Hello,

We sell children's toys online under our own brand and want a rechargeable drawing robot with an arm. A child of four or older pushes in a picture card, presses a button, and the robot draws the picture with a felt marker while it talks and plays music. We expect to sell 100,000 a year and can pay about €13 for each, complete at the factory gate.

The pictures should be up to 70 mm wide and 50 mm deep, on loose paper in front of the robot. It uses our own markers, 10 mm in diameter, 90 mm long and up to 10 g, and must lift them at least 2 mm clear between strokes. A child changes the marker without tools. Our cards are 54 × 86 mm and 0.5 mm thick, and a set has 100 different ones.

Most returns of such toys are for arms broken in the post. The robot must sit in a packing pocket 150 × 150 mm and 140 mm high, weigh less than 600 g for our postage band, and survive a 1 m drop in its box. Parents will put up with a minute of setting up, but not with tools. Children will also pick the robot up by its arm, and that must not break it.

It runs from one 3.7 V lithium-ion cell, is rated at 5 W, plays for four hours and charges from a USB-C plug with a body of up to 12.35 × 6.5 mm. It has to pass EN 71-1 and EN IEC 62115. Moving parts must not hurt a finger, and a child must not be able to reach the cell.

Please send us a design that we can take to toolmakers.

Kind regards,
Head of Product

---

Heights are above the table with the marker just touching the paper. "Ahead" is measured from the body's axis.

**1. What the drawing and the child ask of the arm**

Drawing is light work. I estimate 0.2 N on the nib, so about 0.1 N of drag at a friction of 0.5. The hard case is a child lifting the robot by its pen: 518 g × 9.81 = 5.1 N at the end of the arm. The post sets the other limits, because nothing long may stay on the body in its packing pocket.

**2. Both arm motors stay in the body**

A two-link arm with a motor at its elbow has fewer links. That motor weighs 30 g, three times the heaviest marker, and its leads run where a child pulls. I choose a five-bar linkage. Two shoulders 44 mm apart each swing an arm with its elbow 90 mm out, and two 111.3 mm forearms meet at the pen. No wire leaves the body.

The pen covers a field 80 mm wide, from 80 to 140 mm ahead. Its corners need shoulder angles from 23° back to 43° forward, and the slots allow 28° and 45°. The forearms meet there at 77° to 125°, so one forearm carries at most 0.1 N / sin 125° = 0.12 N. Over 90 mm that is 11 mN·m. The geared stepper gives 18.5 mN·m at 35°/s, which leaves the rest for friction in the pivots.

A weak motor also limits the sideways push on fingers. Its most, 29.4 mN·m, is 1.1 N at the slot's rear end, 26 mm from the shoulder.

**3. The linkage comes off for the post**

Left on, it never fits. Even with the arms fully forward, where they are narrowest, the robot is 155 mm wide and 238 mm deep. So each arm divides just outside the body. The short inner arms stay on and turn 45° forward, which makes the body 135 mm wide.

Screws at this joint would need a tool. Instead, a tapered tongue seats in a socket and an orange collar pulls it home with a quarter turn. The tongue mostly carries twist: 5.1 N × 158 mm over its 8.4 × 5 mm root (50 mm³ in torsion) is 16 MPa of shear, even if one arm takes everything. ABS bears about 23 MPa in shear. The collar's 8° ramps lock by friction.

**4. The whole arm rises to lift the pen**

An actuator at the pen would bring back the weight and the leads. Instead, shoulders, motors and their board ride on a carriage that moves 3 mm down and 8 mm up. I estimate 4.3 mm of droop at full reach from sag and play, so a 7.8 mm lift leaves about 3.5 mm under the nib.

The cost aim settles the drive: all three motors are the same 20 mm geared stepper, and apart from the motors' own bushes the bearings are moulded plastic. The lift's pinion has a 6.4 mm pitch radius and gives 3.2 N at 3 mm/s. The carriage weighs about 2 N with its arms, and I expect 2.3 N with a greased guide and 2.7 N with a dry one. The price is speed: each pen lift takes 7.8 / 3 = 2.6 s.

One 5 mm steel rod guides the carriage in two bearings about 27 mm apart. Their 0.1 mm of play becomes 0.1 × 131 / 27 = 0.5 mm at a pen 140 mm ahead. A second rod in an oblong hole only stops rotation, so the two can't bind. The third runs free and trips the height switch.

**5. The marker holder**

A sleeve is the pen pivot's pin. A cone at its foot centres the marker, and a spring in the cap holds it there with 0.15 N/mm × 2.45 mm = 0.37 N, more than the nib's load. The marker can float up 5 mm, so lowering the carriage to its stop doesn't crush the nib. The cap turns 22° to open, by hand.

**6. Cards are read by a printed code**

Radio tags at even €0.03 each would add €3 for a hundred cards, nearly a quarter of the price. A bar code adds only ink to each card. Eight reflective sensors read seven bits, enough for 128 cards, and one parity bit. Ribs in the chute hold the card 1 mm from them, their rated distance.

**7. Body, sound and supply**

The body is two ABS shells with 2.5 mm walls, 110 mm in diameter, parted at 55.5 mm through the arm slots. Four screws from below close it over the cell. A tray above the arms screens the slots from the boards over it. A 28 mm speaker sits behind a rear grille.

The cell holds 2.4 Ah. Four hours allow 0.6 A on average, or 2.2 W; the expected peak is 1.2 A, or 4.4 W.

Harnesses lie in open hooks and notches, with loops for the lift. The link from carriage to crown carries cell voltage, so it alone has 6-way plugs. Their 12.9 mm bodies can't enter the 10.9 mm mouths of the 5-way sockets.

**Making**

- Shells, pods, keys, eyes, chute, motor bracket, cell straps, carriage and its tray, arm links, elbow caps, collars and marker holder: injection-moulded ABS. At 100,000 a year the tools pay off. The curved arms and forearms are grooved from below to keep their sections thin.
- Pinion, drive shafts and guide bush: moulded acetal, for sliding. Rack: moulded nylon, so that unlike plastics mesh.
- Guide rods: cold-headed steel, nickel plated, knurled at the foot and without heads, so the carriage lifts off.
- Pad, foam and cards: die cut. Pen spring: coiled stainless steel.
- Four FR4 boards: charging, carriage, crown and card reader.

**Bought**

Three geared steppers, a protected 18650 cell, speaker, switches, USB-C socket, two sensing magnets, connectors, marker and 32 thread-forming screws in two lengths.

**Assembly and service**

1. Press the rods into the tub; fit cell, charging board and lift motor.
2. Build and wire the carriage on the bench.
3. Lower it over the greased rods while the lift motor turns, so that pinion and rack engage; plug in its leads.
4. Cement pods and eyes to the dome; fit keys, boards, chute and speaker into it.
5. Plug in the link, close the dome, drive four screws and stick on the pad.
6. Pack the linkage separately. The parent pushes it on and turns two collars.

For service, the same four screws open the body; the lift motor then runs the rack up out of the pinion, and the carriage lifts off its rods.

**Check against the brief**

- Picture 70 × 50 mm: met, 80 × 60 mm within the shoulders' range. Loose paper: not shown; work out whether friction holds the sheet against 0.1 N of drag, or tuck its edge under the base pad.
- Marker 2 mm clear: to be tested; I estimate at least 2.7 mm with a 10 g marker.
- Marker changed without tools: met.
- Set up in a minute without tools: to be tested for the time; the two collars turn by hand.
- 100 cards: met, 128 codes.
- Sound while drawing: not shown; memory for the cards' pictures, speech and music must still be sized.
- Packing pocket: met for the body, 135 × 110 × 125 mm with the linkage off. Please say whether the box has room for the linkage outside the pocket.
- Under 600 g: met, 518 g.
- 1 m drop: missed. The carriage ships on its lower stop. Dropped upside down, its 1.4 N without the linkage would at 50 g put about 70 N on the lift's teeth and gearbox, which work with 4.3 N at most. Before release, the carriage needs a transit lock that keeps this load off the lift, and that the parent removes without tools within the minute for setting up. Still to be worked out are where the lock reaches the carriage from outside, how it bears without tilting the carriage on its one guiding rod, and how it takes the load within the teeth's 0.26 mm of play. The model still lacks this lock; once it's in, the drop has to be tested.
- Lifted by the arm: to be tested; the tongue holds on paper, but the grooved arms under the same twist, a child's jerk and the grip of the pressed and snapped joints have yet to be worked out.
- 3.7 V and 5 W: met, 4.4 W expected peak.
- Four hours: to be tested; there is no reserve over 0.6 A on average, so the cell must be larger or the average draw lower.
- USB-C plug: met, the recess is 16.6 × 7 mm.
- EN 71-1 and EN IEC 62115: to be tested; the cell is behind screws, and the arm pushes with about 1 N sideways but up to 6.3 N downward (4.3 N from the lift and 2 N of weight). In the slot the gap under it closes from 12 to 1 mm, so a guard there or a weaker push is needed before the test.
- €13: not costed. Printed codes, one motor type and moulded bearings serve it. Parts, tools and labour must be priced before release.
- Ready for toolmakers: not until the transit lock is drawn and the finger gap, the cell's size and the arms' strength are settled.

Known trade-offs are the slow pen lift and pivot play that lets lines wander by some tenths of a millimetre. The small force margin if the guide runs dry stays open: measure its friction, and gear the lift lower if need be.

design.py (build123d, millimetres) builds the pieces and their assembly, and ends with product, the parts list, where each made piece names the folder of its shop programs. Its other words: bodies: what moves as one, the first standing still; joins: how the copies of a body hold; joints: a tree, each at 0 in the pose drawn; holds_by: the pair that keeps a setting, or hand, or load; loose: taken away before the rest moves; stops: copies that meet at the end of a range; loops: pins that close a linkage; couples: gears, screws, belts and cables; followers: pushed along until they touch; springs: their two ends; cables: drawn only; order: each copy with the way it comes from, and how far; show: about six seconds of the product at work; yearly: how many are made in a year; spec: the ratings, loads, sizes and flows of such a product; turn: leaves its place by turning; drives: what moves each axis; tools: tool points with their payload. Part 1 of 3:

FILE: design.py
"""Card-reading drawing robot: a five-bar arm on a lifting carriage, in a moulded body."""

import functools
import math

from build123d import *


# ---- Moulding and screws ----
WALL = 2.5
RIB = 1.3
DRAFT = 0.6  # degrees, on posts, ribs and bores
SCREW_D, SCREW_L, LONG_SCREW_L = 2.2, 6.5, 9.5  # thread-forming screws for plastics
PILOT_D, PASS_D, BOSS_D = 1.75, 2.5, 4.6
LEAD_IN = 0.3

# ---- Body ----
BODY_R, SEAM_Z, BASE_Z = 55, 55.5, 0.4
# The outlines run from the seam as tangent arcs: radius, and the wall's slope from upright at the arc's end. A last arc closes each.
TUB_ARCS = [(850, 2.2), (64, 16.5), (20, 62)]
DOME_ARCS = [(930, 2.1), (41.5, 64)]
CROWN_Z = 123
FLOOR_Z = BASE_Z + WALL
LIP_H, LIP_PLAY = 2, 0.1
SLOT_Y, SLOT_Z = (-22.5, 36.7), (46.3, 64.3)  # arm slots: front and back, bottom and top
WELLS = [(-35, -20.5), (35, -20.5), (-20, 39.2), (20, 39.2)]  # the four shell screws
WELL_D, WELL_SEAT_Z, POST_D = 4.6, 53.3, 4.5  # seat and post
TUB_RIBS = [-170, -110, -70, -10, 35, 145]  # degrees from +x
PAD_SIZE, PAD_CORNER, PAD_T = 60, 25, 1
PORT_SIZE, PORT_Z, PORT_Y = (16.6, 7), 19.5, 50.8  # the recess takes a USB Type-C plug's overmould, 12.35 x 6.5
LAMP_X, LAMP_Z = -6.6, 18.4
FACE_SIZE, FACE_Z, FACE_LINE = (78, 49), 83.5, (0.7, 0.3)  # the face's oval, and the width and depth of its seam
EYE_TURN, EYE_Z, EYE_D, LENS_D, EYE_T, EYE_SINK, EYE_CURVE = 17.4, 88.5, 19.6, 12, 1, 0.55, 48
BROW_Z = 115.4  # the ringed boss on the forehead
BROW_OUTLINE = [(5.6, -1), (4.2, 0.6), (3.5, 0.7), (3.2, 0.55), (2.9, 0.6), (2, 1.5), (0, 1.7)]
EAR_Y = -6.5  # the ears' flat fronts
EAR_ROWS = [(99, 22, 46.4, 9.5), (105, 24, 46.2, 9), (111, 26.6, 45.9, 8), (116, 30, 45.4, 6.4), (119.3, 33.6, 44.6, 4.8), (121.3, 36.6, 43.2, 3.2), (122.1, 38.9, 41.3, 1.5)]  # z, x from, x to, thickness
EAR_CORE_ROWS = [(97, 26, 44.3, 5), (105, 28, 44, 4.4), (111, 30.5, 43.7, 3.6), (117.5, 35.5, 42.8, 1.8)]
GRILLE_Z = 73
GRILLE_RINGS = [(0, 1, 1.3), (2.8, 8, 1.3), (5.6, 16, 1.4), (8.4, 24, 1.4), (11.2, 24, 1.9)]  # radius, holes, diameter
POD_Y, POD_Z, POD_WALL = 6.3, 69.8, 1.8
POD_STEPS = [(19.5, 59, 2), (14.5, 62.2, 1.6), (12.2, 64.9, 2.2)]  # radius, outer x, edge radius
POD_PEGS, POD_PEG_D, POD_PEG_X = [(POD_Y - 5.5, 72.5), (POD_Y + 5.5, 72.5)], 2.6, 51.5

# ---- Keys, card and reader ----
KEY_Y, KEY_Z, KEY_FLANGE, KEY_PLAY, KEY_TRAVEL = -8.3, 112, 1.2, 0.25, 0.25  # flange and travel
KEY_FREE = 0.4  # over each key's flange, so that the dome never holds a switch down
BIG_KEY, BIG_KEY_CORNER, BIG_KEY_TOP = 26.2, 10, (124.5, 72)  # top: height on the body's axis, radius
SMALL_KEY, SMALL_KEY_X, SMALL_KEY_TOP = (8.4, 11.6), 22.2, (123.4, 80)
KEY_XS = [-SMALL_KEY_X, 0, SMALL_KEY_X]
CARD_SIZE, CARD_T, CARD_CORNER, CARD_Y, CARD_Z = (54, 86), 0.5, 3, 17, 99.3
CARD_SLOT = (58, 2.8)
CHUTE_TOP, CHUTE_WALL, CHUTE_GAP = 110.2, 1.4, 1.4
CHUTE_SCREWS, CHUTE_EAR_Z, CHUTE_EAR_T = [(-33, CARD_Y), (33, CARD_Y)], 100.5, 1.8
CARD_PLAY, CARD_RIBS = 0.2, {-1: (-18, -6, 6, 18), 1: (-12, 0, 12)}  # ribs on the pocket's front and back wall keep the card at its distance from the sensors
CODE_BITS, CODE_PITCH, CODE_Z, CODE_WINDOW = 8, 6, 103.7, (4, 6)  # the card's bar code: seven bits and one of parity
CODE_XS = [(k - (CODE_BITS - 1) / 2) * CODE_PITCH for k in range(CODE_BITS)]

# ---- Five-bar arm ----
SHOULDER_X, SHOULDER_Y, ARM_Z = 22, 18.3, 53
ELBOW = (77, -47)  # along and across the inner arm, from its shoulder
FOREARM = 111.3
LEFT_ANGLE, RIGHT_ANGLE = 33, 27.5  # inner arms, forward of straight out, as drawn
POSE_LIFT = 4.5  # the carriage stands so far up as drawn; all heights on it are given at the drawing height, where the nib meets the paper
SWING = (-28, 45)  # between the slot's ends
LINK_W, LINK_T, LINK_EDGE, INNER_T, EYE_EDGE = 10, 5.6, 2.5, 5, 0.5
GROOVE = 2  # depth of the links' grooves; deeper ones would let the arm twist and sag
BEND_AT, BEND_R, BEND_ANGLE = 63.5, 19, 78
RAMP = 8  # degrees; the bayonets draw tight on ramps that lock themselves

# ---- Couplings; places are measured from the collar's inner end ----
COLLAR_AT, COLLAR_L, COLLAR_D, COLLAR_STEP = 50.3, 13.3, (18.7, 16), 7.6
HEAD_D, HEAD_FLATS, NECK_D, NECK, MATE, FLANGE = 13.4, 10.5, 11, (2.4, 5.6), 9, (9.4, 11.8)
TONGUE, TONGUE_L, TONGUE_TAPER = (8.4, 5), 6.3, 5  # a wedge that seats on all four flanks before the flange meets the head
LUG_W, LUG_R, BARB, BARB_SPAN = 4.5, 5.6, 0.35, 40  # the collar's lugs; its barbs' depth and degrees
CLICK, CLICK_PITCH, OVERTURN = 0.12, 10, 20  # depth of the bayonets' detents; the collar's degrees from click to click, and from its seat to its stop

# ---- Elbows, pen pivot and pen holder ----
ELBOW_PLAY, RING_PLAY, END_PLAY = 0.15, 0.2, 0.05  # on the diameters, and at each face of a forearm; shoulders set it, and the pivots are gauged and greased
ELBOW_D, JOURNAL_D, ELBOW_CAP_D, ELBOW_CAP_T, STEM_D, STEM_L = 15.7, 7, 10, 1.6, 4, 7.5  # journal and stem
RING_D, RING_PLATE = 21.2, 1.5
RING_SLOT, SLOT_R = (6, 68), 9.4  # the upper ring's slots: degrees from the forearm's line, and outer radius
SLEEVE_D, SLEEVE_TIP_D, SLEEVE_FLANGE_T, SLEEVE_Z = 13.8, 12.8, 1.7, 14.8
SLEEVE_JOURNAL_D, SPIGOT_D, SLEEVE_SEAT, PEN_BORE = 15, 13.2, 2.4, 10.25
SLEEVE_BARB, SLEEVE_BARB_TURN = (0.4, 4.5, 1.2), 115  # depth, width and height, and degrees from the forearm's line
CAP_D, CAP_H, CAP_CROWN, CAP_WALL = (19, 15), 43.5, 22, 1.4
HOOK_R, HOOK_T, LEG_SPAN, CAP_TWIST = (6.75, 9.05), 2.6, 36, 22  # the cap's bayonet: radii, depth of toe, degrees of leg and of toe
CAP_TURN = RING_SLOT[0] + 2  # locked, its legs stand just short of the slots' ends
MARKER_D, MARKER_L, MARKER_SHOULDER, MARKER_FLOAT = 10, 90, 87, 5  # all but the diameter
SPRING_D, SPRING_WIRE, SPRING_COILS, SPRING_FREE = 9, 0.55, 9, 18

# ---- Drives: 20BYJ46 geared steppers, 1:85 ----
MOTOR_D, MOTOR_L, MOTOR_OFFSET, MOTOR_EARS, MOTOR_EAR_T = 20, 16.7, 6, 25.4, 0.8
MOTOR_BOSS, MOTOR_COVER, PILOT_PLAY = (8, 1.5), (12, 14), 0.04  # diameter and height; width and reach of the lead cover; play of the boss in its pilot bore
SHAFT_D, SHAFT_FLATS, SHAFT_L, FLATS_L = 5, 3, 10, 6
MOTOR_PEAK, MOTOR_CRAWL, MOTOR_TOP = 0.0294, 9, 79  # N m at the output up to the first speed, falling to nothing at the second, in degrees a second
SHOULDER_SPEED, PINION_SPEED = 35, 27  # both under the motor's start rate of 44
MOTOR_Z, MOTOR_POST_Z = 43.3, 49.7  # the shoulder motors' faces, and the tops of their screw bosses
DRIVE_D, DRIVE_HEAD, DRIVE_NECK, DRIVE_TOP, HUB_D = 10, (9, 7.6), 7, 62, 15
DRIVE_PLAY, DRIVE_LAND, THRUST_PLAY = 0.15, 2.5, 0.3  # a drive shaft's upper bearing: play on the diameter, and length; the gap under its foot
MAGNET, MAGNET_SINK = (5, 2), 0.3
PRESS, CRUSH = 0.08, 0.2  # interference of the rods before knurling and of the pinion's flats, and across crush ribs
MODULE, TEETH, SHIFT, BACKLASH, PINION_W, PINION_Z = 0.8, 16, 0.3, 0.26, 6, 30
PITCH_R = MODULE * TEETH / 2
LIFT_FACE_Y, LIFT = -24, (-3, 8)  # the lift motor's face; travel from the drawing height
BRACKET_Z, BRACKET_FOOT, BRACKET_SCREWS, BRACKET_PEGS = 10, 2, [(-19, -17.5), (19, -17.5)], [(-6, -17.5), (6, -17.5)]
PEG_D, PEG_HOLE = 2, 2.25
RACK_Y, RACK_W, RACK_BACK, RACK_Z, RACK_FLANGE_T = -17.3, 5, 9.9, 16.2, 2
RACK_SCREWS, RACK_PEG, RACK_SINK = [(15.5, RACK_Y), (22.5, RACK_Y)], (8.5, RACK_Y), 0.6

# ---- Carriage and its guides ----
DECK_R, DECK_Z, SKIRT_Z = 51.2, 46.5, 34.5
UPPER_R, UPPER_Z, UPPER_T, UPPER_BACK, RIM_Z = 50.5, 56, 2, 35, 68
DECK_UNDER = DECK_Z - WALL
# The main rod stands beside the rack and alone guides the carriage, in two bearings 27 mm apart. The side rod keeps it from turning, in a short oblong land. The rear rod runs free and trips the limit switch.
RODS = MAIN_ROD, SIDE_ROD, REAR_ROD = [(15.5, -9.3), (-23, -27.5), (0, 22.8)]
ROD_D, ROD_L, ROD_CHAMFER, KNURL_L = 5, 53, 0.4, 9
ROD_ZS = [6, 6, 3.6]  # their feet
ROD_PLAY, ROD_FREE, LAND = 0.1, 0.7, 3  # on the diameter where a bore guides, and where it doesn't; length of a land
BUSH_D, BUSH_Z = 8.8, (20, 51)
LINER_D, LINER_L, LINER_PLAY = 7.4, 4, 0.15  # the main rod's upper bearing; its play as moulded, which pressing in closes to that of the lands
STOP_ANGLES = [-8, 188]  # the dome's two ribs that end the lift

# ---- Ways and holders for the leads, all open to one side ----
BUNDLE_D, LEAD_THROAT = 3, 1.6  # five cores; the throat of an eye takes them one by one
REAR_GAP, FRONT_GAP = (26, 41), (-9, 9, -45.7)  # in the carriage: width and front edge; middle, width and rear edge
LEAD_X, LEAD_Z, LEAD_HOOK_Y = 8.2, 37.5, 21  # the shoulder motors' leads run back under the deck, through a hook each
LEAD_EYES = {"left": (-LEAD_X, 38.3), "right": (LEAD_X, 38.3), "supply": (0, 38.3), "lift": (FRONT_GAP[0], -43)}
FRONT_NOTCH = (12, -39)  # in upper deck and board: width and rear edge
LIFT_FORK, LINK_FORK = (10.5, -33, 12), (3, -35, 99)  # where tub and dome grip the two harnesses that move with the lift

# ---- Cell, speaker and boards ----
CELL_VOLTS, CELL_D, CELL_L, CELL_Y, CELL_Z = 3.7, 18.6, 69, 9, 13.2
STRAP_XS, CRADLE_XS, STRAP_SPAN, STRAP_W, STRAP_T = (-8.2, 8.2), (-26, 26), 27, 6, 1.5
FOAM_SIZE, FOAM_CORNER = (14, 8, 1.5), 1
SPEAKER_D, SPEAKER_RIM, SPEAKER_Y, FINGER_X = 28, 2.5, 49.5, 10.3
BOARD_T = 1.6
MOTOR_BOARD_R, MOTOR_BOARD_BACK, MOTOR_BOARD_Z = 47.5, 35.5, 64.5
MOTOR_BOARD_SCREWS = [(-41.8, -12.8), (41.8, -12.8), (-28.5, 31.2), (28.5, 31.2)]
KEY_SWITCH_H = 5
TOP_BOARD_Z, TOP_BOARD_OUTLINE = KEY_Z - KEY_SWITCH_H - BOARD_T, [(30, -17), (21, -27), (-21, -27), (-30, -17), (-30, 9), (30, 9)]
TOP_BOARD_SCREWS = [(-20.5, -21), (20.5, -21), (-20.5, 4.5), (20.5, 4.5)]
SENSOR_H, SENSOR_GAP = 1.7, 1  # the reflective sensors' height, and their rated distance
READER_Y, READER_SIZE, READER_Z = CARD_Y + CARD_T / 2 + SENSOR_GAP + SENSOR_H, (53, 23), 96  # its face toward the card, and its middle
READER_SCREWS = [(-22, 93.5), (22, 93.5)]  # x and z
CHARGE_Y, CHARGE_SIZE = 39, (30, 20.6)
CHARGE_SCREWS = [(-11.5, 43), (11.5, 43)]
USB_SIZE, USB_MOUTH = (8.94, 6.8, 3.26), 50.5  # USB Type-C receptacle: width, depth, height
CHARGE_Z = PORT_Z - USB_SIZE[2] / 2 - BOARD_T
LIMIT_SIZE, LIMIT_REACH, LIMIT_TRAVEL = (6, 6, 4.6), 8.4, 3.6  # it switches 0.5 in, where the rear rod holds it at the drawing height; the rest is overtravel
# JST PH sockets, 2 mm pitch: ways, place on the board, turn, side of the board
PH_PITCH, PH_H, PLUG_H, WIRE_D = 2, 6, 8, 1
LINK_WAYS = 6  # the last way is empty; the link carries the cell's voltage, and its plugs are too wide for the reader's and the motors' sockets
MOTOR_BOARD_SOCKETS = {"left": (5, (-11, 4), 0, 1), "right": (5, (11, 4), 0, 1), "lift": (5, (-9, -32), 0, 1), "link": (LINK_WAYS, (24, -11), 90, 1), "supply": (2, (0, 4), 0, 1)}
TOP_BOARD_SOCKETS = {"link": (LINK_WAYS, (-1, -22.5), 0, -1), "reader": (5, (-9, 4), 0, -1), "speaker": (2, (10, 4), 0, -1)}
READER_SOCKETS = {"code": (5, (0, -7), 0, -1)}
CHARGE_SOCKETS = {"cell": (3, (-9.5, -6.2), 0, 1), "supply": (2, (10.5, -6.2), 0, 1)}

BOTTOM = (Align.CENTER, Align.CENTER, Align.MIN)
TOP = (Align.CENTER, Align.CENTER, Align.MAX)


def lean(height, angle=DRAFT):
    return abs(height) * math.tan(math.radians(angle))


def polar(r, angle):
    return (r * math.cos(math.radians(angle)), r * math.sin(math.radians(angle)))


def turned(point, angle):
    return polar(math.hypot(*point), math.degrees(math.atan2(point[1], point[0])) + angle)


def heading(a, b):
    return math.degrees(math.atan2(b[1] - a[1], b[0] - a[0]))


def posts(places, root, tip, d, mode=Mode.ADD, draft=DRAFT, plane=Plane.XY):
    """Round posts or cored holes, d across at the tip and wider by their draft toward the root."""
    radii = (d / 2 + lean(tip - root, draft), d / 2)
    with Locations([plane.location * Pos(*p, min(root, tip)) for p in places]):
        Cone(*(radii if tip > root else radii[::-1]), abs(tip - root), align=BOTTOM, mode=mode)


def pilots(places, mouth, floor, plane=Plane.XY):
    """Cored holes for thread-forming screws, with a lead-in."""
    way = math.copysign(1, floor - mouth)
    posts(places, mouth, floor, PILOT_D - 2 * lean(floor - mouth), Mode.SUBTRACT, plane=plane)
    posts(places, mouth, mouth + way * LEAD_IN, PILOT_D - 0.1, Mode.SUBTRACT, 45, plane)


def fluted_bore(at, mouth, end, d):
    """A straight bore that bears on four lands from end to end; the flutes between them have the draft."""
    with Locations((*at, min(mouth, end))):
        Cylinder(d / 2, abs(end - mouth), align=BOTTOM, mode=Mode.SUBTRACT)
    for angle in (45, 135):
        slab(at, (d + 0.3, 2.1), mouth, end, angle, Mode.SUBTRACT, 0.5)


def crush_ribs(at, d, angles, mouth, end):
    """Ribs along a bore, which a pin of diameter d crushes; each starts with a lead-in."""
    places = [(at[0] + x, at[1] + y) for x, y in (polar((d - CRUSH) / 2 + 0.6, angle) for angle in angles)]
    way = math.copysign(1, end - mouth)
    posts(places, end, mouth + way, 1.2, draft=0.1)
    posts(places, mouth + way, mouth + way * 0.4, 0.7, draft=22)


def ramp(z, turn=0):
    """A bayonet's ramp through height z, rising along y, turned about z."""
    return Plane(Pos(Z=z) * Rot(Z=turn) * Rot(X=RAMP))


def slab(centre, size, root, tip, angle=0, mode=Mode.ADD, draft=DRAFT, plane=Plane.XY):
    """A rib or a cored pocket, of that size at the tip and wider by its draft toward the root."""
    grow = 2 * lean(tip - root, draft)
    ends = [plane * Pos(*centre, z) * Rot(Z=angle) * Face.make_rect(size[0] + g, size[1] + g) for z, g in ((root, grow), (tip, 0))]
    loft(ends, ruled=True, mode=mode)


def rib(a, b, root, tip):
    slab(((a[0] + b[0]) / 2, (a[1] + b[1]) / 2), (math.dist(a, b), RIB), root, tip, heading(a, b))


def lead_fork(at, root):
    """Two prongs that grip a harness running along x."""
    x, y, z = at
    tip = z + math.copysign(3.5, z - root)
    for side in (-1, 1):
        slab((x, y + side * (BUNDLE_D / 2 + 1.1)), (RIB, 2.4), root, tip)


def section(points, plane=Plane.XZ):
    """A closed outline of (radius, height) points, to be revolved."""
    return Face(plane * Wire.make_polygon(points))


def flatted(d, flats):
    """A circle with two flats, square to x."""
    with BuildSketch() as outline:
        Circle(d / 2)
        Rectangle(flats, d + 1, mode=Mode.INTERSECT)
    return outline.sketch


# ---- The skin, from which the shells are cut ----

MERIDIAN = Plane.XZ.rotated((0, 0, 52))  # between the arm slot and the rear screw


def skin_arcs(way):
    """The dome's (way 1) or the tub's (way -1) outline: each arc's centre, radius, first and last angle."""
    point, start, arcs = Vector(BODY_R, SEAM_Z), DRAFT, []
    for radius, end in [*(DOME_ARCS if way > 0 else TUB_ARCS), (None, 90)]:
        cos, sin = polar(1, start)
        radius = radius or (point.X / cos if way > 0 else (point.Y - BASE_Z) / (1 - sin))
        centre = point - Vector(polar(radius, way * start))
        arcs.append((centre, radius, way * start, way * end))
        point, start = centre + Vector(polar(radius, way * end)), end
    return arcs


def skin(way, inset):
    point = seam = Vector(BODY_R - inset, SEAM_Z)
    with BuildPart() as form:
        with BuildSketch(MERIDIAN):
            with BuildLine():
                for centre, radius, start, end in skin_arcs(way):
                    point = ThreePointArc(point, *(centre + Vector(polar(radius - inset, a)) for a in ((start + end) / 2, end))) @ 1
                Polyline(point, *([(0, point.Y)] if way < 0 else []), (0, SEAM_Z), seam)
            make_face()
        revolve(axis=Axis.Z)
    return form.part


@functools.cache
def tub_form(inset=0):
    return skin(-1, inset)


@functools.cache
def dome_form(inset=0):
    return skin(1, inset)


def on_dome(z, turn):
    """The place on the dome's shoulder at height z, turned from straight ahead toward +x; its z axis points outward."""
    centre, radius, _, _ = skin_arcs(1)[1]
    slope = math.degrees(math.asin((z - centre.Y) / radius))
    return Rot(Z=turn) * Pos(0, -centre.X - polar(radius, slope)[0], z) * Rot(X=90 - slope)


EYES = [on_dome(EYE_Z, side * EYE_TURN) * Pos(Z=-EYE_SINK) for side in (-1, 1)]


def arm_slots(root, tip, grow=0):
    """The two side notches of a shell, open toward the seam."""
    with BuildPart() as notches:
        for side in (-1, 1):
            slab((side * 50, sum(SLOT_Y) / 2), (40, SLOT_Y[1] - SLOT_Y[0] + 2 * grow), root, tip, draft=1)
        fillet(notches.edges().filter_by(Axis.X).group_by(Axis.Z)[-1 if tip > root else 0], 1.5)
    return notches.part


def wall_ties(places, root, tip):
    for x, y in places:
        rib((x, y), polar(BODY_R - 0.8, heading((0, 0), (x, y))), root, tip)


# ---- Tub ----

STRAP_SCREWS = [(x, CELL_Y + side * STRAP_SPAN / 2) for x in STRAP_XS for side in (-1, 1)]
REAR = Plane((0, 0, 0), x_dir=(-1, 0, 0), z_dir=(0, 1, 0))  # seen from behind


def tub_fittings():
    """All that stands on the tub's floor."""
    rod_seat = BUSH_Z[0] + LIFT[0]
    with BuildPart() as inside:
        # cradle for the cell, which the foam presses up into its straps
        for x in STRAP_XS + CRADLE_XS:
            rib((x, CELL_Y - STRAP_SPAN / 2), (x, CELL_Y + STRAP_SPAN / 2), 0, CELL_Z - 2)
        with Locations((0, CELL_Y, CELL_Z)):
            Cylinder(CELL_D / 2 + 0.3, CELL_L, rotation=(0, 90, 0), mode=Mode.SUBTRACT)
        for side in (-1, 1):
            x = side * (CELL_L / 2 + 1.2)
            rib((x, CELL_Y - 6), (x, CELL_Y + 6), 0, CELL_Z - 2)
        posts(STRAP_SCREWS, 0, CELL_Z, BOSS_D)
        # wells for the shell screws, tied to the wall
        posts(WELLS, 0, SEAM_Z + 1.5, WELL_D + 2.8)
        wall_ties(WELLS, 0, SKIRT_Z + LIFT[0] - 1.5)
        for angle in TUB_RIBS:
            rib(polar(BODY_R - 8, angle), polar(BODY_R - 0.8, angle), 0, SKIRT_Z + LIFT[0] - 1.5)
            rib(polar(BODY_R - 17, angle), polar(BODY_R - 7, angle), 0, 10)
        # seats of the guide rods
        posts(RODS, 0, rod_seat, BUSH_D)
        rib((5, MAIN_ROD[1]), (29, MAIN_ROD[1]), 0, rod_seat - 4)
        rib((MAIN_ROD[0], BRACKET_SCREWS[1][1]), (MAIN_ROD[0], -1.5), 0, BRACKET_Z - 0.5)
        rib(SIDE_ROD, WELLS[0], 0, rod_seat - 4)
        wall_ties([SIDE_ROD], 0, rod_seat - 4)
        rib((-9, REAR_ROD[1]), (9, REAR_ROD[1]), 0, CELL_Z)
        # plinth of the lift motor's bracket
        rib(*BRACKET_SCREWS, 0, BRACKET_Z)
        posts(BRACKET_SCREWS, 0, BRACKET_Z, BOSS_D)
        posts(BRACKET_PEGS, 0, BRACKET_Z, PEG_D + 1)
        posts(BRACKET_PEGS, BRACKET_Z, BRACKET_Z + BRACKET_FOOT, PEG_D)
        lead_fork(LIFT_FORK, 0)
        # a keeper before the pinion, so that it can't walk off its shaft
        keeper = LIFT_FACE_Y + SHAFT_L + 0.5 + RIB / 2
        rib((-3.5, keeper), (3.5, keeper), 0, PINION_Z + 2)
        rib((0, keeper), (0, keeper + 5), 0, PINION_Z - 2)
        # seat of the charging board, and the flat behind the port
        posts(CHARGE_SCREWS, 0, CHARGE_Z, BOSS_D)
        rib((-4, CHARGE_Y - 8), (4, CHARGE_Y - 8), 0, CHARGE_Z)
        slab((0, PORT_Y + 1.2), (2 * FINGER_X, 6), 0, PORT_Z + 4.7)
        # two fingers that keep the speaker in its channel
        for side in (-1, 1):
            rib((side * FINGER_X, SPEAKER_Y - 1.8), (side * FINGER_X, BODY_R), 0, SEAM_Z)
    return inside.part & tub_form(WALL / 2)


@functools.cache
def make_tub():
    lip_r = BODY_R - WALL / 2 - LIP_PLAY / 2
    rod_seat = BUSH_Z[0] + LIFT[0]
    with BuildPart() as tub:
        add(tub_form())
        add(tub_form(WALL), mode=Mode.SUBTRACT)
        revolve(section([(BODY_R - WALL, SEAM_Z), (lip_r, SEAM_Z), (lip_r - 0.1, SEAM_Z + LIP_H), (BODY_R - WALL + 0.03, SEAM_Z + LIP_H)], MERIDIAN), Axis.Z)
        add(arm_slots(SEAM_Z + 5, SLOT_Z[0]), mode=Mode.SUBTRACT)
        add(tub_fittings())
        for side in (-1, 1):
            slab((side * FINGER_X, SPEAKER_Y - 0.3), (RIB - 0.2, 2.8), SEAM_Z, GRILLE_Z - 10.2)
        # screw wells, with a socket for each post of the dome
        posts(WELLS, 0, WELL_SEAT_Z, WELL_D, Mode.SUBTRACT, 0.5)
        posts(WELLS, SEAM_Z, WELL_SEAT_Z, PASS_D, Mode.SUBTRACT)
        posts(WELLS, SEAM_Z + 1.5, SEAM_Z, POST_D + 0.3, Mode.SUBTRACT, 10)
        # each rod is pressed down to a step
        for rod, z in zip(RODS, ROD_ZS):
            fluted_bore(rod, rod_seat, z, ROD_D - PRESS)
            posts([rod], z, FLOOR_Z + 0.4, ROD_D - 1, Mode.SUBTRACT)
        posts(RODS, rod_seat, rod_seat - 0.8, ROD_D - 0.3, Mode.SUBTRACT, 45)
        pilots(STRAP_SCREWS, CELL_Z, CELL_Z - 7)
        pilots(BRACKET_SCREWS, BRACKET_Z, FLOOR_Z + 0.5)
        pilots(CHARGE_SCREWS, CHARGE_Z, CHARGE_Z - 7)
        slab((0, PORT_Y - 4.3), (17.6, 6), PORT_Z + 5, CHARGE_Z, mode=Mode.SUBTRACT)
        # recess for the pad
        with BuildSketch(Plane.XY.offset(PAD_T)):
            RectangleRounded(PAD_SIZE + 0.4, PAD_SIZE + 0.4, PAD_CORNER + 0.2)
        extrude(amount=-PAD_T, mode=Mode.SUBTRACT)
        # charging port: recess, opening for a USB Type-C plug, and the charging light
        with BuildSketch(REAR.offset(PORT_Y)):
            with Locations((0, PORT_Z)):
                RectangleRounded(*PORT_SIZE, 1)
        extrude(amount=4, taper=-1, mode=Mode.SUBTRACT)
        with BuildSketch(REAR.offset(PORT_Y)):
            with Locations((0, PORT_Z)):
                SlotOverall(USB_SIZE[0] + 0.5, USB_SIZE[2] + 0.5)
            with Locations((-LAMP_X, LAMP_Z)):
                Circle(0.65)
        extrude(amount=-2, mode=Mode.SUBTRACT)
    return tub.part


def make_base_pad():
    with BuildPart() as pad:
        with BuildSketch():
            RectangleRounded(PAD_SIZE, PAD_SIZE, PAD_CORNER)
        extrude(amount=PAD_T)
    return pad.part


# ---- Dome and its trim ----


def ear_form(rows, front):
    """Flat in front and round behind."""
    half = [(0.55, 0), (0.88, 0.03), (1, 0.2), (0.88, 0.58), (0.5, 0.9)]
    unit = [(0, 0), *half, (0, 1), *[(-u, v) for u, v in half[::-1]]]
    with BuildPart() as ear:
        for z, x0, x1, thick in rows:
            face = front + lean(z - rows[0][0], 1) + 0.6 * (thick < 2)
            with BuildSketch(Plane.XY.offset(z)):
                with BuildLine():
                    add(Edge.make_spline([Vector((x0 + x1 + u * (x1 - x0)) / 2, face + v * thick) for u, v in unit], periodic=True, parameters=list(range(len(unit) + 1))))
                make_face()
        loft()
    return ear.part


def key_outline(x, grow=0):
    with BuildSketch() as outline:
        if x:
            Ellipse(SMALL_KEY[0] / 2 + grow, SMALL_KEY[1] / 2 + grow)
        else:
            RectangleRounded(BIG_KEY + 2 * grow, BIG_KEY + 2 * grow, BIG_KEY_CORNER + grow)
    return outline.sketch


def key_prism(x, grow, root, tip, place=(0, 0)):
    """A key's outline, grown by grow at the root and drafted toward the tip."""
    return Solid.make_loft([(Pos(*place, z) * key_outline(x, g)).wire() for z, g in ((root, grow), (tip, grow - lean(tip - root)))], ruled=True)


def eye_section(inner, outer, height, slope=0):
    """Part of a spherical shell on the eye's seat, its rim leaning out by slope."""
    sag = lambda r: math.sqrt(EYE_CURVE**2 - r * r) - EYE_CURVE
    middle = (inner + outer) / 2
    with BuildSketch(Plane.XZ) as shell:
        with BuildLine():
            under = ThreePointArc([(r, sag(r)) for r in (inner, middle, outer)])
            over = ThreePointArc([(r, sag(r) + height) for r in (inner, middle, outer + lean(height, slope))])
            Line(under @ 0, over @ 0)
            Line(under @ 1, over @ 1)
        make_face()
    return shell.sketch


def dome_fittings():
    """All that hangs under the crown."""
    guide_z = KEY_Z + KEY_FLANGE + KEY_FREE
    rim = SPEAKER_D / 2 + 0.2
    with BuildPart() as inside:
        posts(WELLS, CROWN_Z, SEAM_Z, POST_D, draft=0.5)
        wall_ties(WELLS, CROWN_Z, 84)
        posts(TOP_BOARD_SCREWS, CROWN_Z, TOP_BOARD_Z + BOARD_T, BOSS_D)
        posts(CHUTE_SCREWS, CROWN_Z, CHUTE_EAR_Z + CHUTE_EAR_T, BOSS_D)
        for x in KEY_XS:
            add(key_prism(x, KEY_PLAY + 1.4, CROWN_Z, guide_z, (x, KEY_Y)))
        slab((0, CARD_Y), (CARD_SLOT[0] + 2.4, CARD_SLOT[1] + 2.4), CROWN_Z, CHUTE_TOP + 0.2)
        for angle in STOP_ANGLES:
            rib(polar(UPPER_R - 1.3, angle), polar(BODY_R - 0.8, angle), 96, RIM_Z + LIFT[1])
        lead_fork(LINK_FORK, CROWN_Z)
        # channel for the speaker's rim, which is glued to its front lands
        for side in (-1, 1):
            back = SPEAKER_Y - SPEAKER_RIM - 1
            rib((side * (rim + 0.8), back - RIB / 2 - 0.3), (side * (rim + 0.8), BODY_R), 100, GRILLE_Z - 8)
            rib((side * (rim - 2.2), back), (side * (rim + 0.8), back), 100, GRILLE_Z - 8)
            slab((side * (rim - 0.1), SPEAKER_Y + 2.7), (2.4, 5), 100, GRILLE_Z - 8)
        rib((0, SPEAKER_Y - 3), (0, BODY_R), 100, GRILLE_Z + SPEAKER_D / 2 + 0.1)
    return inside.part & dome_form(WALL / 2)


@functools.cache
def make_dome():
    rebate_r = BODY_R - WALL / 2 + LIP_PLAY / 2
    ear, ear_core = ear_form(EAR_ROWS, EAR_Y), ear_form(EAR_CORE_ROWS, EAR_Y + 2)
    with BuildPart() as face:
        with BuildSketch(Plane.XZ):
            with Locations((0, FACE_Z)):
                Ellipse(*(size / 2 for size in FACE_SIZE))
                Ellipse(*(size / 2 - FACE_LINE[0] for size in FACE_SIZE), mode=Mode.SUBTRACT)
        extrude(amount=BODY_R + 1)
        add(dome_form(FACE_LINE[1]), mode=Mode.SUBTRACT)
    with BuildPart() as brow:
        revolve(section([(0, -1), *BROW_OUTLINE]), Axis.Z)
    with BuildPart() as eye_seat:
        revolve(eye_section(0, EYE_D / 2 + 0.1, 3, 35), Axis.Z)
    with BuildPart() as dome:
        add(dome_form())
        add(face.part, mode=Mode.SUBTRACT)
        add([ear, ear.mirror(Plane.YZ), on_dome(BROW_Z, 0) * brow.part])
        add(dome_form(WALL), mode=Mode.SUBTRACT)
        add([ear_core, ear_core.mirror(Plane.YZ)], mode=Mode.SUBTRACT)
        add([place * eye_seat.part for place in EYES], mode=Mode.SUBTRACT)
        posts([(0, 0)], SEAM_Z, SEAM_Z + LIP_H + 0.2, 2 * rebate_r - 0.2, Mode.SUBTRACT, 2.6)
        add(arm_slots(SEAM_Z - 5, SLOT_Z[1]), mode=Mode.SUBTRACT)
        add(dome_fittings())
        pilots(WELLS, SEAM_Z, SEAM_Z + 9)
        pilots(TOP_BOARD_SCREWS, TOP_BOARD_Z + BOARD_T, TOP_BOARD_Z + BOARD_T + 6.2)
        pilots(CHUTE_SCREWS, CHUTE_EAR_Z + CHUTE_EAR_T, CHUTE_EAR_Z + CHUTE_EAR_T + 6)
        for x in KEY_XS:
            add(key_prism(x, KEY_PLAY, KEY_Z, CROWN_Z + 1, (x, KEY_Y)), mode=Mode.SUBTRACT)
        slab((0, CARD_Y), (CARD_SLOT[0] - 0.4, CARD_SLOT[1] - 0.4), CROWN_Z, CHUTE_TOP, mode=Mode.SUBTRACT, draft=1)
        with BuildSketch(REAR.offset(SPEAKER_Y + 1)):
            for radius, holes, d in GRILLE_RINGS:
                with Locations((0, GRILLE_Z)), PolarLocations(radius, holes):
                    Circle(d / 2)
        extrude(amount=6, mode=Mode.SUBTRACT)
        with BuildSketch(Plane.YZ):
            with Locations(POD_PEGS):
                Circle(POD_PEG_D / 2 + 0.1)
        extrude(amount=BODY_R + 1, both=True, mode=Mode.SUBTRACT)
    return dome.part


def pod_form(inset=0):
    """The right pod's three steps, before they are trimmed to the dome."""
    start = 42
    with BuildPart() as form:
        for k, (radius, x, edge) in enumerate(POD_STEPS):
            if inset and k == 1:
                continue
            r, bottom = radius - inset + lean(x - start, 1), SLOT_Z[1] + inset - lean(x - start, 1) + 0.15 * (k + 1)
            with BuildPart() as step:
                with BuildSketch(Plane.YZ.offset(start)):
                    with BuildLine():
                        arch = CenterArc((POD_Y, POD_Z), r, 0, 180)
                        Polyline(arch @ 1, (POD_Y - r, bottom), (POD_Y + r, bottom), arch @ 0)
                    make_face()
                extrude(amount=x - inset - start, taper=1)
                fillet(step.edges().group_by(Axis.X)[-1].sort_by(Axis.Z)[1:], max(edge - inset, 0.6))
    return form.part


@functools.cache
def make_pod_right():
    with BuildPart() as pod:
        add(pod_form())
        add(pod_form(POD_WALL), mode=Mode.SUBTRACT)
        add(dome_form(-0.03), mode=Mode.SUBTRACT)
        posts(POD_PEGS, POD_STEPS[-1][1] - 1, POD_PEG_X, POD_PEG_D, plane=Plane.YZ)
    return pod.part


def make_pod_left():
    with BuildPart() as pod:
        add(make_pod_right())
        mirror(about=Plane.YZ, mode=Mode.REPLACE)
    return pod.part


def make_eye_ring():
    with BuildPart() as ring:
        revolve(eye_section(LENS_D / 2 + 0.05, EYE_D / 2, EYE_T, -5), Axis.Z)
    return ring.part


def make_eye_lens():
    with BuildPart() as lens:
        revolve(eye_section(0, LENS_D / 2, EYE_T + 0.1, -5), Axis.Z)
    return lens.part


def key(x):
    """A hollow key on its flange; ribs inside it press the switch."""
    height, curve = SMALL_KEY_TOP if x else BIG_KEY_TOP
    centre = Plane((-x, -KEY_Y, height - curve - KEY_Z), z_dir=(0, 1, 0))
    wall, tall = RIB if x else 1.6, height - KEY_Z + 1
    with BuildPart() as hollow:
        add(key_prism(x, -wall - 0.1, 0, tall))
        with Locations(centre):
            Sphere(curve - 1.6, mode=Mode.INTERSECT)
        for angle in (0,) if x else (0, 90):
            slab((0, 0), (BIG_KEY, RIB), tall, 0, angle, Mode.SUBTRACT)
    with BuildPart() as part:
        add(key_prism(x, 0, 0, tall))
        with Locations(centre):
            Sphere(curve, mode=Mode.INTERSECT)
        fillet(part.faces().sort_by(Axis.Z)[-1].edges(), 0.7)
        extrude(key_outline(x, 1.1), KEY_FLANGE)
        add(hollow.part, mode=Mode.SUBTRACT)
    return part.part


def make_power_key():
    return key(KEY_XS[0])


def make_start_key():
    return key(KEY_XS[1])


def make_repeat_key():
    return key(KEY_XS[2])


def make_card():
    with BuildPart() as card:
        with BuildSketch():
            RectangleRounded(*CARD_SIZE, CARD_CORNER)
        extrude(amount=CARD_T)
    return card.part


def code_windows():
    with BuildPart() as windows:
        with BuildSketch(REAR.offset(0.3)):
            with Locations([(x, CODE_Z - CARD_Z) for x in CODE_XS]):
                RectangleRounded(*CODE_WINDOW, 0.5)
        extrude(amount=CHUTE_WALL + 2)
    return windows.part


def reader_legs():
    """The two legs under the chute that carry the reader board."""
    with BuildPart() as legs:
        for x, z in READER_SCREWS:
            slab((x, -1.1), (BOSS_D + 2.5, 1.6), -CHUTE_WALL, z - CARD_Z - BOSS_D / 2 - 1)
    return legs.part


def make_card_chute():
    """A pocket for the card's foot, with a window for the sensor of each bit of its code. Its origin is the pocket's floor."""
    top, ear_z = CHUTE_TOP - CARD_Z, CHUTE_EAR_Z - CARD_Z
    pocket = (CARD_SIZE[0] + 0.6, CHUTE_GAP)
    back = CHUTE_GAP / 2 + CHUTE_WALL
    bosses = [(x, z - CARD_Z) for x, z in READER_SCREWS]
    with BuildPart() as chute:
        for end in (top, -CHUTE_WALL):
            grow = 2 * (lean(top - ear_z) - lean(end - ear_z))
            slab((0, 0), (pocket[0] + 2 * CHUTE_WALL + 1.2 + grow, 2 * back + grow), ear_z, end)
        with BuildSketch(Plane.XY.offset(ear_z)):
            SlotCenterToCenter(2 * CHUTE_SCREWS[1][0], 2 * back + 1.6)
            Rectangle(CARD_SIZE[0], 10, mode=Mode.SUBTRACT)
            with Locations([(x, 0) for x, _ in CHUTE_SCREWS]):
                Circle(PASS_D / 2, mode=Mode.SUBTRACT)
        extrude(amount=CHUTE_EAR_T)
        # the holes for the reader's screws run right through the legs
        add(reader_legs())
        posts(bosses, -1, READER_Y - CARD_Y, BOSS_D, plane=REAR)
        pilots(bosses, READER_Y - CARD_Y, -back, REAR)
        slab((0, 0), pocket, top, 0, mode=Mode.SUBTRACT)
        slab((0, 0), pocket, top, top - 2, mode=Mode.SUBTRACT, draft=13)
        crest = (CARD_T + CARD_PLAY) / 2
        for side, places in CARD_RIBS.items():
            outline = [(side * y, z) for y, z in ((crest, 0), (crest + lean(top - 3.5, 0.5), top - 3.5), (CHUTE_GAP / 2 + 0.15, top - 2), (back - 0.5, top - 2), (back - 0.5, 0))]
            for x in places:
                extrude(section(outline, Plane.YZ.offset(x)), 0.6, both=True)
        add(code_windows(), mode=Mode.SUBTRACT)
    return chute.part


# ---- Carriage and lift ----

SHOULDERS = [(-SHOULDER_X, SHOULDER_Y), (SHOULDER_X, SHOULDER_Y)]
MOTOR_SCREWS = [(x + side * MOTOR_EARS / 2, y - MOTOR_OFFSET) for x, y in SHOULDERS for side in (-1, 1)]
DRIVE_Z = MOTOR_Z + SHAFT_L - FLATS_L  # a drive shaft is pressed down to the end of the motor's flats
POST_Z = MOTOR_BOARD_Z - WALL
SIDE_ROD_TURN = heading(SIDE_ROD, MAIN_ROD)


def lead_gaps():
    """The carriage's two notches, open to its rim."""
    with BuildPart() as gaps:
        slab((0, REAR_GAP[1] + 10), (REAR_GAP[0], 20), SKIRT_Z - 1, DECK_Z + 1)
        slab((FRONT_GAP[0], FRONT_GAP[2] - 10), (FRONT_GAP[1], 20), SKIRT_Z - 1, DECK_Z + 1)
    return gaps.part


def hook_windows():
    """The room in each lead hook, which opens through the deck."""
    with BuildPart() as windows:
        for side in (-1, 1):
            slab((side * (LEAD_X - 0.2), LEAD_HOOK_Y), (BUNDLE_D + 0.6, 4.8), DECK_Z + 1, LEAD_Z - BUNDLE_D / 2, draft=1)
    return windows.part


@functools.cache
def make_carriage():
    """The orange deck that shows in the arm slots."""
    rim_z, land_z, liner_z, free = DECK_Z + 0.7, BUSH_Z[1] - LAND, BUSH_Z[1] - LINER_L, ROD_D + ROD_FREE
    with BuildPart() as deck:
        revolve(section([(0, DECK_UNDER), (DECK_R - 2.4, DECK_UNDER), (DECK_R - 2.2, SKIRT_Z), (DECK_R, SKIRT_Z), (DECK_R - 0.2, rim_z),
                         (DECK_R - 2.6, rim_z), (DECK_R - 2.9, DECK_Z), (0, DECK_Z)], Plane.YZ), Axis.Z)
        for a, b in ((SIDE_ROD, (-44, 4)), ((23, -27.5), (44, 4)), ((23, -27.5), (8, -44)), ((-35, MAIN_ROD[1]), (35, MAIN_ROD[1])), (MAIN_ROD, (0, 3)),
                     (REAR_ROD, (0, 3)), (REAR_ROD, (-13, 33)), (REAR_ROD, (13, 33)), ((-38, 32.2), (38, 32.2))):
            rib(a, b, DECK_UNDER, DECK_UNDER - 4)
        posts(RODS, DECK_UNDER, BUSH_Z[0], BUSH_D)
        posts([MAIN_ROD], DECK_Z, BUSH_Z[1], LINER_D + 3)
        posts([SIDE_ROD, REAR_ROD], DECK_Z, BUSH_Z[1], BUSH_D)
        posts(MOTOR_SCREWS, DECK_UNDER, MOTOR_Z, BOSS_D + 1)
        posts(MOTOR_SCREWS, DECK_Z, MOTOR_POST_Z, BOSS_D)
        posts(MOTOR_BOARD_SCREWS, DECK_Z, POST_Z, BOSS_D)
        # each motor's boss sits in a pilot bore; the ring above it takes a push on the arm off the gearbox
        posts(SHOULDERS, DECK_UNDER, MOTOR_Z, DRIVE_D + 2)
        posts(SHOULDERS, DECK_Z, DRIVE_Z - THRUST_PLAY, DRIVE_D + 2)
        with Locations([(*at, MOTOR_Z) for at in SHOULDERS]):
            Cylinder((MOTOR_BOSS[0] + PILOT_PLAY) / 2, MOTOR_BOSS[1] + 0.2, align=BOTTOM, mode=Mode.SUBTRACT)
        posts(SHOULDERS, MOTOR_Z, DRIVE_Z, SHAFT_D + 2, Mode.SUBTRACT)
        posts(SHOULDERS, MOTOR_Z, MOTOR_Z + LEAD_IN, MOTOR_BOSS[0], Mode.SUBTRACT, 45)
        # one pin forms the main rod's land, at the foot of its bore, and the seat of the guide bush at its head
        with Locations(MAIN_ROD):
            Hole((ROD_D + ROD_PLAY) / 2)
        posts([MAIN_ROD], BUSH_Z[0] + LAND + 1, BUSH_Z[0] + LAND + 0.5, ROD_D + ROD_PLAY, Mode.SUBTRACT, 20)
        posts([MAIN_ROD], liner_z, BUSH_Z[0] + LAND + 1, free - 0.1, Mode.SUBTRACT)
        posts([MAIN_ROD], BUSH_Z[1], liner_z, LINER_D + 0.05, Mode.SUBTRACT)
        crush_ribs(MAIN_ROD, LINER_D, range(30, 360, 60), BUSH_Z[1], liner_z)
        # the side rod's oblong land, and the rear rod's free way
        posts([SIDE_ROD], BUSH_Z[0], land_z - 0.5, free + 0.1, Mode.SUBTRACT)
        with BuildSketch(Plane.XY.offset(land_z - 0.5)):
            with Locations(SIDE_ROD):
                Circle(free / 2 + 0.05)
        with BuildSketch(Plane.XY.offset(land_z)):
            with Locations(SIDE_ROD):
                SlotOverall(free, ROD_D + ROD_PLAY, SIDE_ROD_TURN)
        loft(mode=Mode.SUBTRACT)
        with BuildSketch(Plane.XY.offset(land_z)):
            with Locations(SIDE_ROD):
                SlotOverall(free, ROD_D + ROD_PLAY, SIDE_ROD_TURN)
        extrude(amount=LAND, mode=Mode.SUBTRACT)
        posts([REAR_ROD], *BUSH_Z, free, Mode.SUBTRACT)
        posts([MAIN_ROD], BUSH_Z[0], BUSH_Z[0] + 0.6, ROD_D, Mode.SUBTRACT, 45)
        pilots(MOTOR_SCREWS, MOTOR_Z, MOTOR_POST_Z)
        pilots(MOTOR_BOARD_SCREWS, POST_Z, POST_Z - 8)
        with Locations(RACK_SCREWS):
            Hole(PASS_D / 2)
        posts(RACK_SCREWS, DECK_Z, DECK_Z - RACK_SINK, WELL_D + 0.4, Mode.SUBTRACT)
        with Locations(RACK_PEG):
            Hole(PEG_HOLE / 2)
        posts([RACK_PEG], DECK_UNDER, DECK_UNDER + 0.5, PEG_HOLE - 0.1, Mode.SUBTRACT, 45)
        # ways for the screw wells; notches, eyes and hooks for the leads
        posts(WELLS, SKIRT_Z, rim_z, WELL_D + 5, Mode.SUBTRACT)
        add(lead_gaps(), mode=Mode.SUBTRACT)
        posts(LEAD_EYES.values(), DECK_UNDER, DECK_Z, BUNDLE_D + 0.2, Mode.SUBTRACT)
        for x, y in LEAD_EYES.values():
            slab((x, y + math.copysign(2, y)), (LEAD_THROAT, 4), DECK_UNDER, DECK_Z, mode=Mode.SUBTRACT)
        for side in (-1, 1):
            slab((side * (LEAD_X + 0.8), LEAD_HOOK_Y), (BUNDLE_D + 1.8, 4), DECK_UNDER, LEAD_Z - BUNDLE_D / 2 - RIB)
        add(hook_windows(), mode=Mode.SUBTRACT)
    return deck.part


def make_upper_deck():
    """A tray that closes the arm slots off from the board over the whole lift, and is the drive shafts' upper bearing. Its origin is its underside."""
    top, rim, bearing, seat = (z - UPPER_Z for z in (MOTOR_BOARD_Z, RIM_Z, DRIVE_TOP, POST_Z))
    with BuildPart() as deck:
        revolve(section([(0, 0), (UPPER_R, 0), (UPPER_R - lean(rim), rim), (UPPER_R - lean(rim) - RIB, rim), (UPPER_R - 2 * lean(rim) - RIB, UPPER_T), (0, UPPER_T)], Plane.YZ), Axis.Z)
        slab((0, UPPER_BACK + 10), (2 * UPPER_R, 20), rim, 0, mode=Mode.SUBTRACT)
        slab((FRONT_GAP[0], FRONT_NOTCH[1] - 10), (FRONT_NOTCH[0], 20), rim, 0, mode=Mode.SUBTRACT)
        rib((-36, UPPER_BACK - 1), (36, UPPER_BACK - 1), UPPER_T, top - 0.2)
        # cups take the carriage's posts and carry the board; ribs in the two beside the shoulders locate the deck without play
        posts(MOTOR_BOARD_SCREWS, 0, top, BOSS_D + 2.6)
        posts(MOTOR_BOARD_SCREWS, 0, seat, BOSS_D + 0.3, Mode.SUBTRACT)
        for at in MOTOR_BOARD_SCREWS[2:]:
            crush_ribs(at, BOSS_D + 0.14, range(45, 360, 90), seat - 3, seat)
        posts(MOTOR_BOARD_SCREWS, 0, 0.6, BOSS_D, Mode.SUBTRACT, 45)
        with Locations(MOTOR_BOARD_SCREWS):
            Hole(PASS_D / 2)
        # each shaft bears only at the top of its boss, far from the motor's bush
        posts(SHOULDERS, UPPER_T, bearing, DRIVE_NECK + 4)
        with Locations(SHOULDERS):
            Hole((DRIVE_NECK + DRIVE_PLAY) / 2)
        posts(SHOULDERS, 0, bearing - DRIVE_LAND - 0.5, DRIVE_NECK + 1, Mode.SUBTRACT)
        posts(SHOULDERS, bearing - DRIVE_LAND - 0.5, bearing - DRIVE_LAND, DRIVE_NECK, Mode.SUBTRACT, 45)
        with Locations(RODS):
            Hole(5)
        with Locations(WELLS[:2]):
            Hole(WELL_D / 2 + 2.3)
    return deck.part


def make_guide_bush():
    """Pressed into the head of the main rod's bore."""
    with BuildPart() as bush:
        Cylinder(LINER_D / 2, LINER_L, align=BOTTOM)
        Hole((ROD_D + LINER_PLAY) / 2)
        chamfer(bush.edges().filter_by(GeomType.CIRCLE), LEAD_IN)
    return bush.part


def make_guide_rod():
    """It has no head, so the carriage lifts off. Its foot is knurled after heading, and drawn plain."""
    with BuildPart() as rod:
        Cylinder(ROD_D / 2, ROD_L, align=BOTTOM)
        chamfer(rod.edges().filter_by(GeomType.CIRCLE), ROD_CHAMFER)
    return rod.part


def motor_socket(play):
    return flatted(SHAFT_D + play, SHAFT_FLATS + play)


def make_pinion():
    """Involute teeth of 20 degrees; one tooth points along +x."""
    pressure = math.radians(20)
    base, tip, root = PITCH_R * math.cos(pressure), PITCH_R + MODULE * (1 + SHIFT), PITCH_R - MODULE * (1.25 - SHIFT)
    involute = lambda r: math.tan(math.acos(base / r)) - math.acos(base / r)
    thickness = MODULE * (math.pi / 2 + 2 * SHIFT * math.tan(pressure)) - BACKLASH / 2
    half = lambda r: math.degrees(thickness / (2 * PITCH_R) + involute(PITCH_R) - involute(r))
    radii = [base + (tip - base) * k / 4 for k in range(5)]
    with BuildSketch() as tooth:
        with BuildLine():
            flanks = [Spline([polar(r, side * half(r)) for r in radii]) for side in (-1, 1)]
            Line(flanks[0] @ 1, flanks[1] @ 1)
            Polyline(flanks[0] @ 0, polar(root - 0.2, -half(base) - 1.5), polar(root - 0.2, half(base) + 1.5), flanks[1] @ 0)
        make_face()
    with BuildPart() as pinion:
        with BuildSketch():
            Circle(root)
            with PolarLocations(0, TEETH):
                add(tooth.sketch)
            add(motor_socket(-PRESS), mode=Mode.SUBTRACT)
        extrude(amount=PINION_W)
        chamfer(pinion.faces().sort_by(Axis.Z)[0].inner_wires()[0].edges(), LEAD_IN)
        posts([(-3.5, 0), (3.5, 0)], 0, PINION_W - 1.3, 1.5, Mode.SUBTRACT)
    return pinion.part

def make_rack():
    """Drawn about the pinion's axis, which is z; +y is up."""
    pitch, line = math.pi * MODULE, PITCH_R + SHIFT * MODULE
    tip, root, top = line - MODULE, line + 1.25 * MODULE, DECK_UNDER - PINION_Z
    gap = lambda x: pitch / 4 + BACKLASH / 4 + (line - x) * math.tan(math.radians(20))
    bosses, upright = [(x, 0) for x, _ in RACK_SCREWS], Plane.XZ.rotated((180, 0, 0))
    with BuildPart() as rack:
        with BuildSketch() as bar:
            with Locations((tip, RACK_Z - PINION_Z)):
                Rectangle(RACK_BACK - tip, DECK_UNDER - RACK_Z, align=Align.MIN)
            with Locations([(0, k * pitch) for k in range(-5, 5)]):
                Polygon((tip, -gap(tip)), (root, -gap(root)), (root, gap(root)), (tip, gap(tip)), align=None, mode=Mode.SUBTRACT)
            chamfer(bar.vertices().group_by(Axis.Y)[0].sort_by(Axis.X)[-1], 1)
        extrude(amount=RACK_W / 2, both=True)
        # the flange that is screwed under the deck, with its peg, bosses and web
        with Locations((tip, top)):
            Box(RACK_SCREWS[1][0] + 3 - tip, RACK_FLANGE_T, RACK_W + 1, align=(Align.MIN, Align.MAX, Align.CENTER))
        posts([(RACK_PEG[0], 0)], top, top + WALL - 0.7, PEG_D, plane=upright)
        posts([(RACK_PEG[0], 0)], top + WALL - 0.7, top + WALL - 0.3, PEG_D - 0.8, draft=45, plane=upright)
        posts(bosses, top, top - 6.2, BOSS_D, plane=upright)
        with Locations((RACK_BACK, top)):
            Box(RACK_SCREWS[1][0] - RACK_BACK, 5, RIB, align=(Align.MIN, Align.MAX, Align.CENTER))
        pilots(bosses, top, top - 5.3, upright)
    return rack.part


def bracket_holes():
    with BuildPart() as holes:
        with BuildSketch(Plane.XZ.offset(PINION_Z - BRACKET_Z + 1)):
            with Locations([(x, y - LIFT_FACE_Y) for x, y in BRACKET_SCREWS]):
                Circle(PASS_D / 2)
            with Locations([(x, y - LIFT_FACE_Y) for x, y in BRACKET_PEGS]):
                Circle(PEG_HOLE / 2)
        extrude(amount=-WALL - 2)
    return holes.part


def make_motor_bracket():
    """Carries the lift motor on its side. Drawn about the motor's shaft, which is z; +y is up and the rack lies toward -x."""
    foot_y, ears = BRACKET_Z - PINION_Z, [(side * MOTOR_EARS / 2, -MOTOR_OFFSET) for side in (-1, 1)]
    half, depth = BRACKET_SCREWS[1][0] + 3.2, BRACKET_SCREWS[1][1] - LIFT_FACE_Y + 3.2
    with BuildPart() as bracket:
        with BuildSketch():
            with BuildLine():
                FilletPolyline((-16, foot_y), (-16, 6.5), (6, 6.5), (16, -2), (16, foot_y), radius=3)
                Line((16, foot_y), (-16, foot_y))
            make_face()
            Circle(MOTOR_BOSS[0] / 2 + 0.08, mode=Mode.SUBTRACT)
        extrude(amount=WALL)
        extrude(section([(foot_y, WALL / 2), (foot_y + BRACKET_FOOT + 0.06, WALL / 2), (foot_y + BRACKET_FOOT - 0.04, depth), (foot_y, depth)], Plane.YZ), half, both=True)
        posts(ears, WALL, SCREW_L, BOSS_D - 0.2)
        for x, y in ears:
            rib((x, foot_y + 1), (x, y), WALL, SCREW_L - 0.5)
        # a shoe behind the rack keeps it in mesh
        slab((-RACK_BACK - 1.15, 0.5), (1.8, 6), WALL, RACK_Y + RACK_W / 2 - LIFT_FACE_Y)
        pilots(ears, 0, SCREW_L)
        add(bracket_holes(), mode=Mode.SUBTRACT)
    return bracket.part


def make_cell_strap():
    """A saddle over the cell, which lies along x."""
    with BuildPart() as strap:
        with BuildSketch(Plane.YZ):
            Circle(CELL_D / 2 + STRAP_T)
            Rectangle(STRAP_SPAN + 6, 2 * STRAP_T)
            Circle(CELL_D / 2, mode=Mode.SUBTRACT)
            split(bisect_by=Plane.XZ, keep=Keep.BOTTOM)
        extrude(amount=STRAP_W / 2, both=True)
        with GridLocations(0, STRAP_SPAN, 1, 2):
            Hole(PASS_D / 2, STRAP_T)
    return strap.part


def make_cell_foam():
    with BuildPart() as foam:
        with BuildSketch():
            RectangleRounded(*FOAM_SIZE[:2], FOAM_CORNER)
        extrude(amount=FOAM_SIZE[2])
    return foam.part


def make_drive_shaft():
    """Pressed on the motor's flats, so that the motor's bush is its lower bearing. It carries the inner arm and the sensing magnet."""
    shoulder, top = ARM_Z - INNER_T / 2 - DRIVE_Z, DRIVE_TOP - DRIVE_Z
    floor = top - MAGNET[1] - MAGNET_SINK
    with BuildPart() as shaft:
        posts([(0, 0)], 0, shoulder, DRIVE_D)
        extrude(Pos(Z=shoulder) * flatted(*DRIVE_HEAD), INNER_T, taper=DRAFT)
        posts([(0, 0)], shoulder + INNER_T, top - DRIVE_LAND - 0.4, DRIVE_NECK)
        Cylinder(DRIVE_NECK / 2, top, align=BOTTOM)
        chamfer(shaft.edges().group_by(Axis.Z)[-1], LEAD_IN)
        extrude(motor_socket(0), FLATS_L + 0.2, taper=DRAFT, mode=Mode.SUBTRACT)
        chamfer(shaft.faces().sort_by(Axis.Z)[0].inner_wires()[0].edges(), LEAD_IN)
        posts([(0, 0)], FLATS_L, top, SHAFT_FLATS - 0.4, Mode.SUBTRACT)
        with Locations((0, 0, top)):
            Cylinder(MAGNET[0] / 2 + 0.03, top - floor, align=TOP, mode=Mode.SUBTRACT)
        crush_ribs((0, 0), MAGNET[0], range(45, 360, 90), top, floor)
    return shaft.part


# ---- The links ----

LAP = LINK_T + END_PLAY  # a forearm lies this far above or below its curved arm
CAP_SEAT = LAP + LINK_T / 2 - ELBOW_CAP_T + 0.1 + END_PLAY  # the end of an elbow's post, on which its cap seats, from the curved arm's middle
ALONG = Plane.YZ.offset(COLLAR_AT)  # the coupling's axis, from the collar's inner end


def link_bar(path, thickness):
    """A bar with rounded edges along a path."""
    with BuildPart() as bar:
        with BuildSketch(Plane(path @ 0, x_dir=(path % 0).rotate(Axis.Z, 90), z_dir=path % 0)):
            RectangleRounded(LINK_W, thickness, LINK_EDGE * thickness / LINK_T)
        sweep(path=path)
    return bar.part


def link_grooves(path):
    """Two grooves that core a bar out from below, and leave a rib between them."""
    with BuildPart() as grooves:
        with BuildSketch(Plane(path @ 0, x_dir=(path % 0).rotate(Axis.Z, 90), z_dir=path % 0)):
            with Locations([(side * 1.5, -LINK_T / 2 - 0.5) for side in (-1, 1)]):
                Trapezoid(1.8, GROOVE + 0.5, 88, align=(Align.CENTER, Align.MIN))
        sweep(path=path)
    return grooves.part


def link_eye(d, below, above, outside=0):
    """A round end of a link, drafted both ways from the link's middle plane. Its top (outside 1) or bottom (-1) edge is rounded."""
    with BuildPart() as eye:
        revolve(section([(0, -below), (d / 2 - lean(below, 1), -below), (d / 2, 0), (d / 2 - lean(above, 1), above), (0, above)], Plane.YZ), Axis.Z)
        if outside:
            fillet(eye.edges().filter_by(GeomType.CIRCLE).group_by(Axis.Z)[-1 if outside > 0 else 0], EYE_EDGE)
    return eye.part


def tongue_outline(grow):
    with BuildSketch() as outline:
        RectangleRounded(*(size + 2 * grow for size in TONGUE), 1.3 + grow)
    return outline.sketch


def wedge(tip, root, flare, mode=Mode.ADD):
    """The coupling's tongue or socket, between two places on its axis, with a bevel at its root. Its flanks have the size TONGUE at MATE."""
    flank = lambda s: (s - MATE) * math.tan(math.radians(TONGUE_TAPER))
    rows = [(tip, flank(tip)), (root - flare, flank(root - flare)), (root, flank(root) + flare)]
    loft([ALONG.offset(s) * tongue_outline(grow).face() for s, grow in rows], ruled=True, mode=mode)
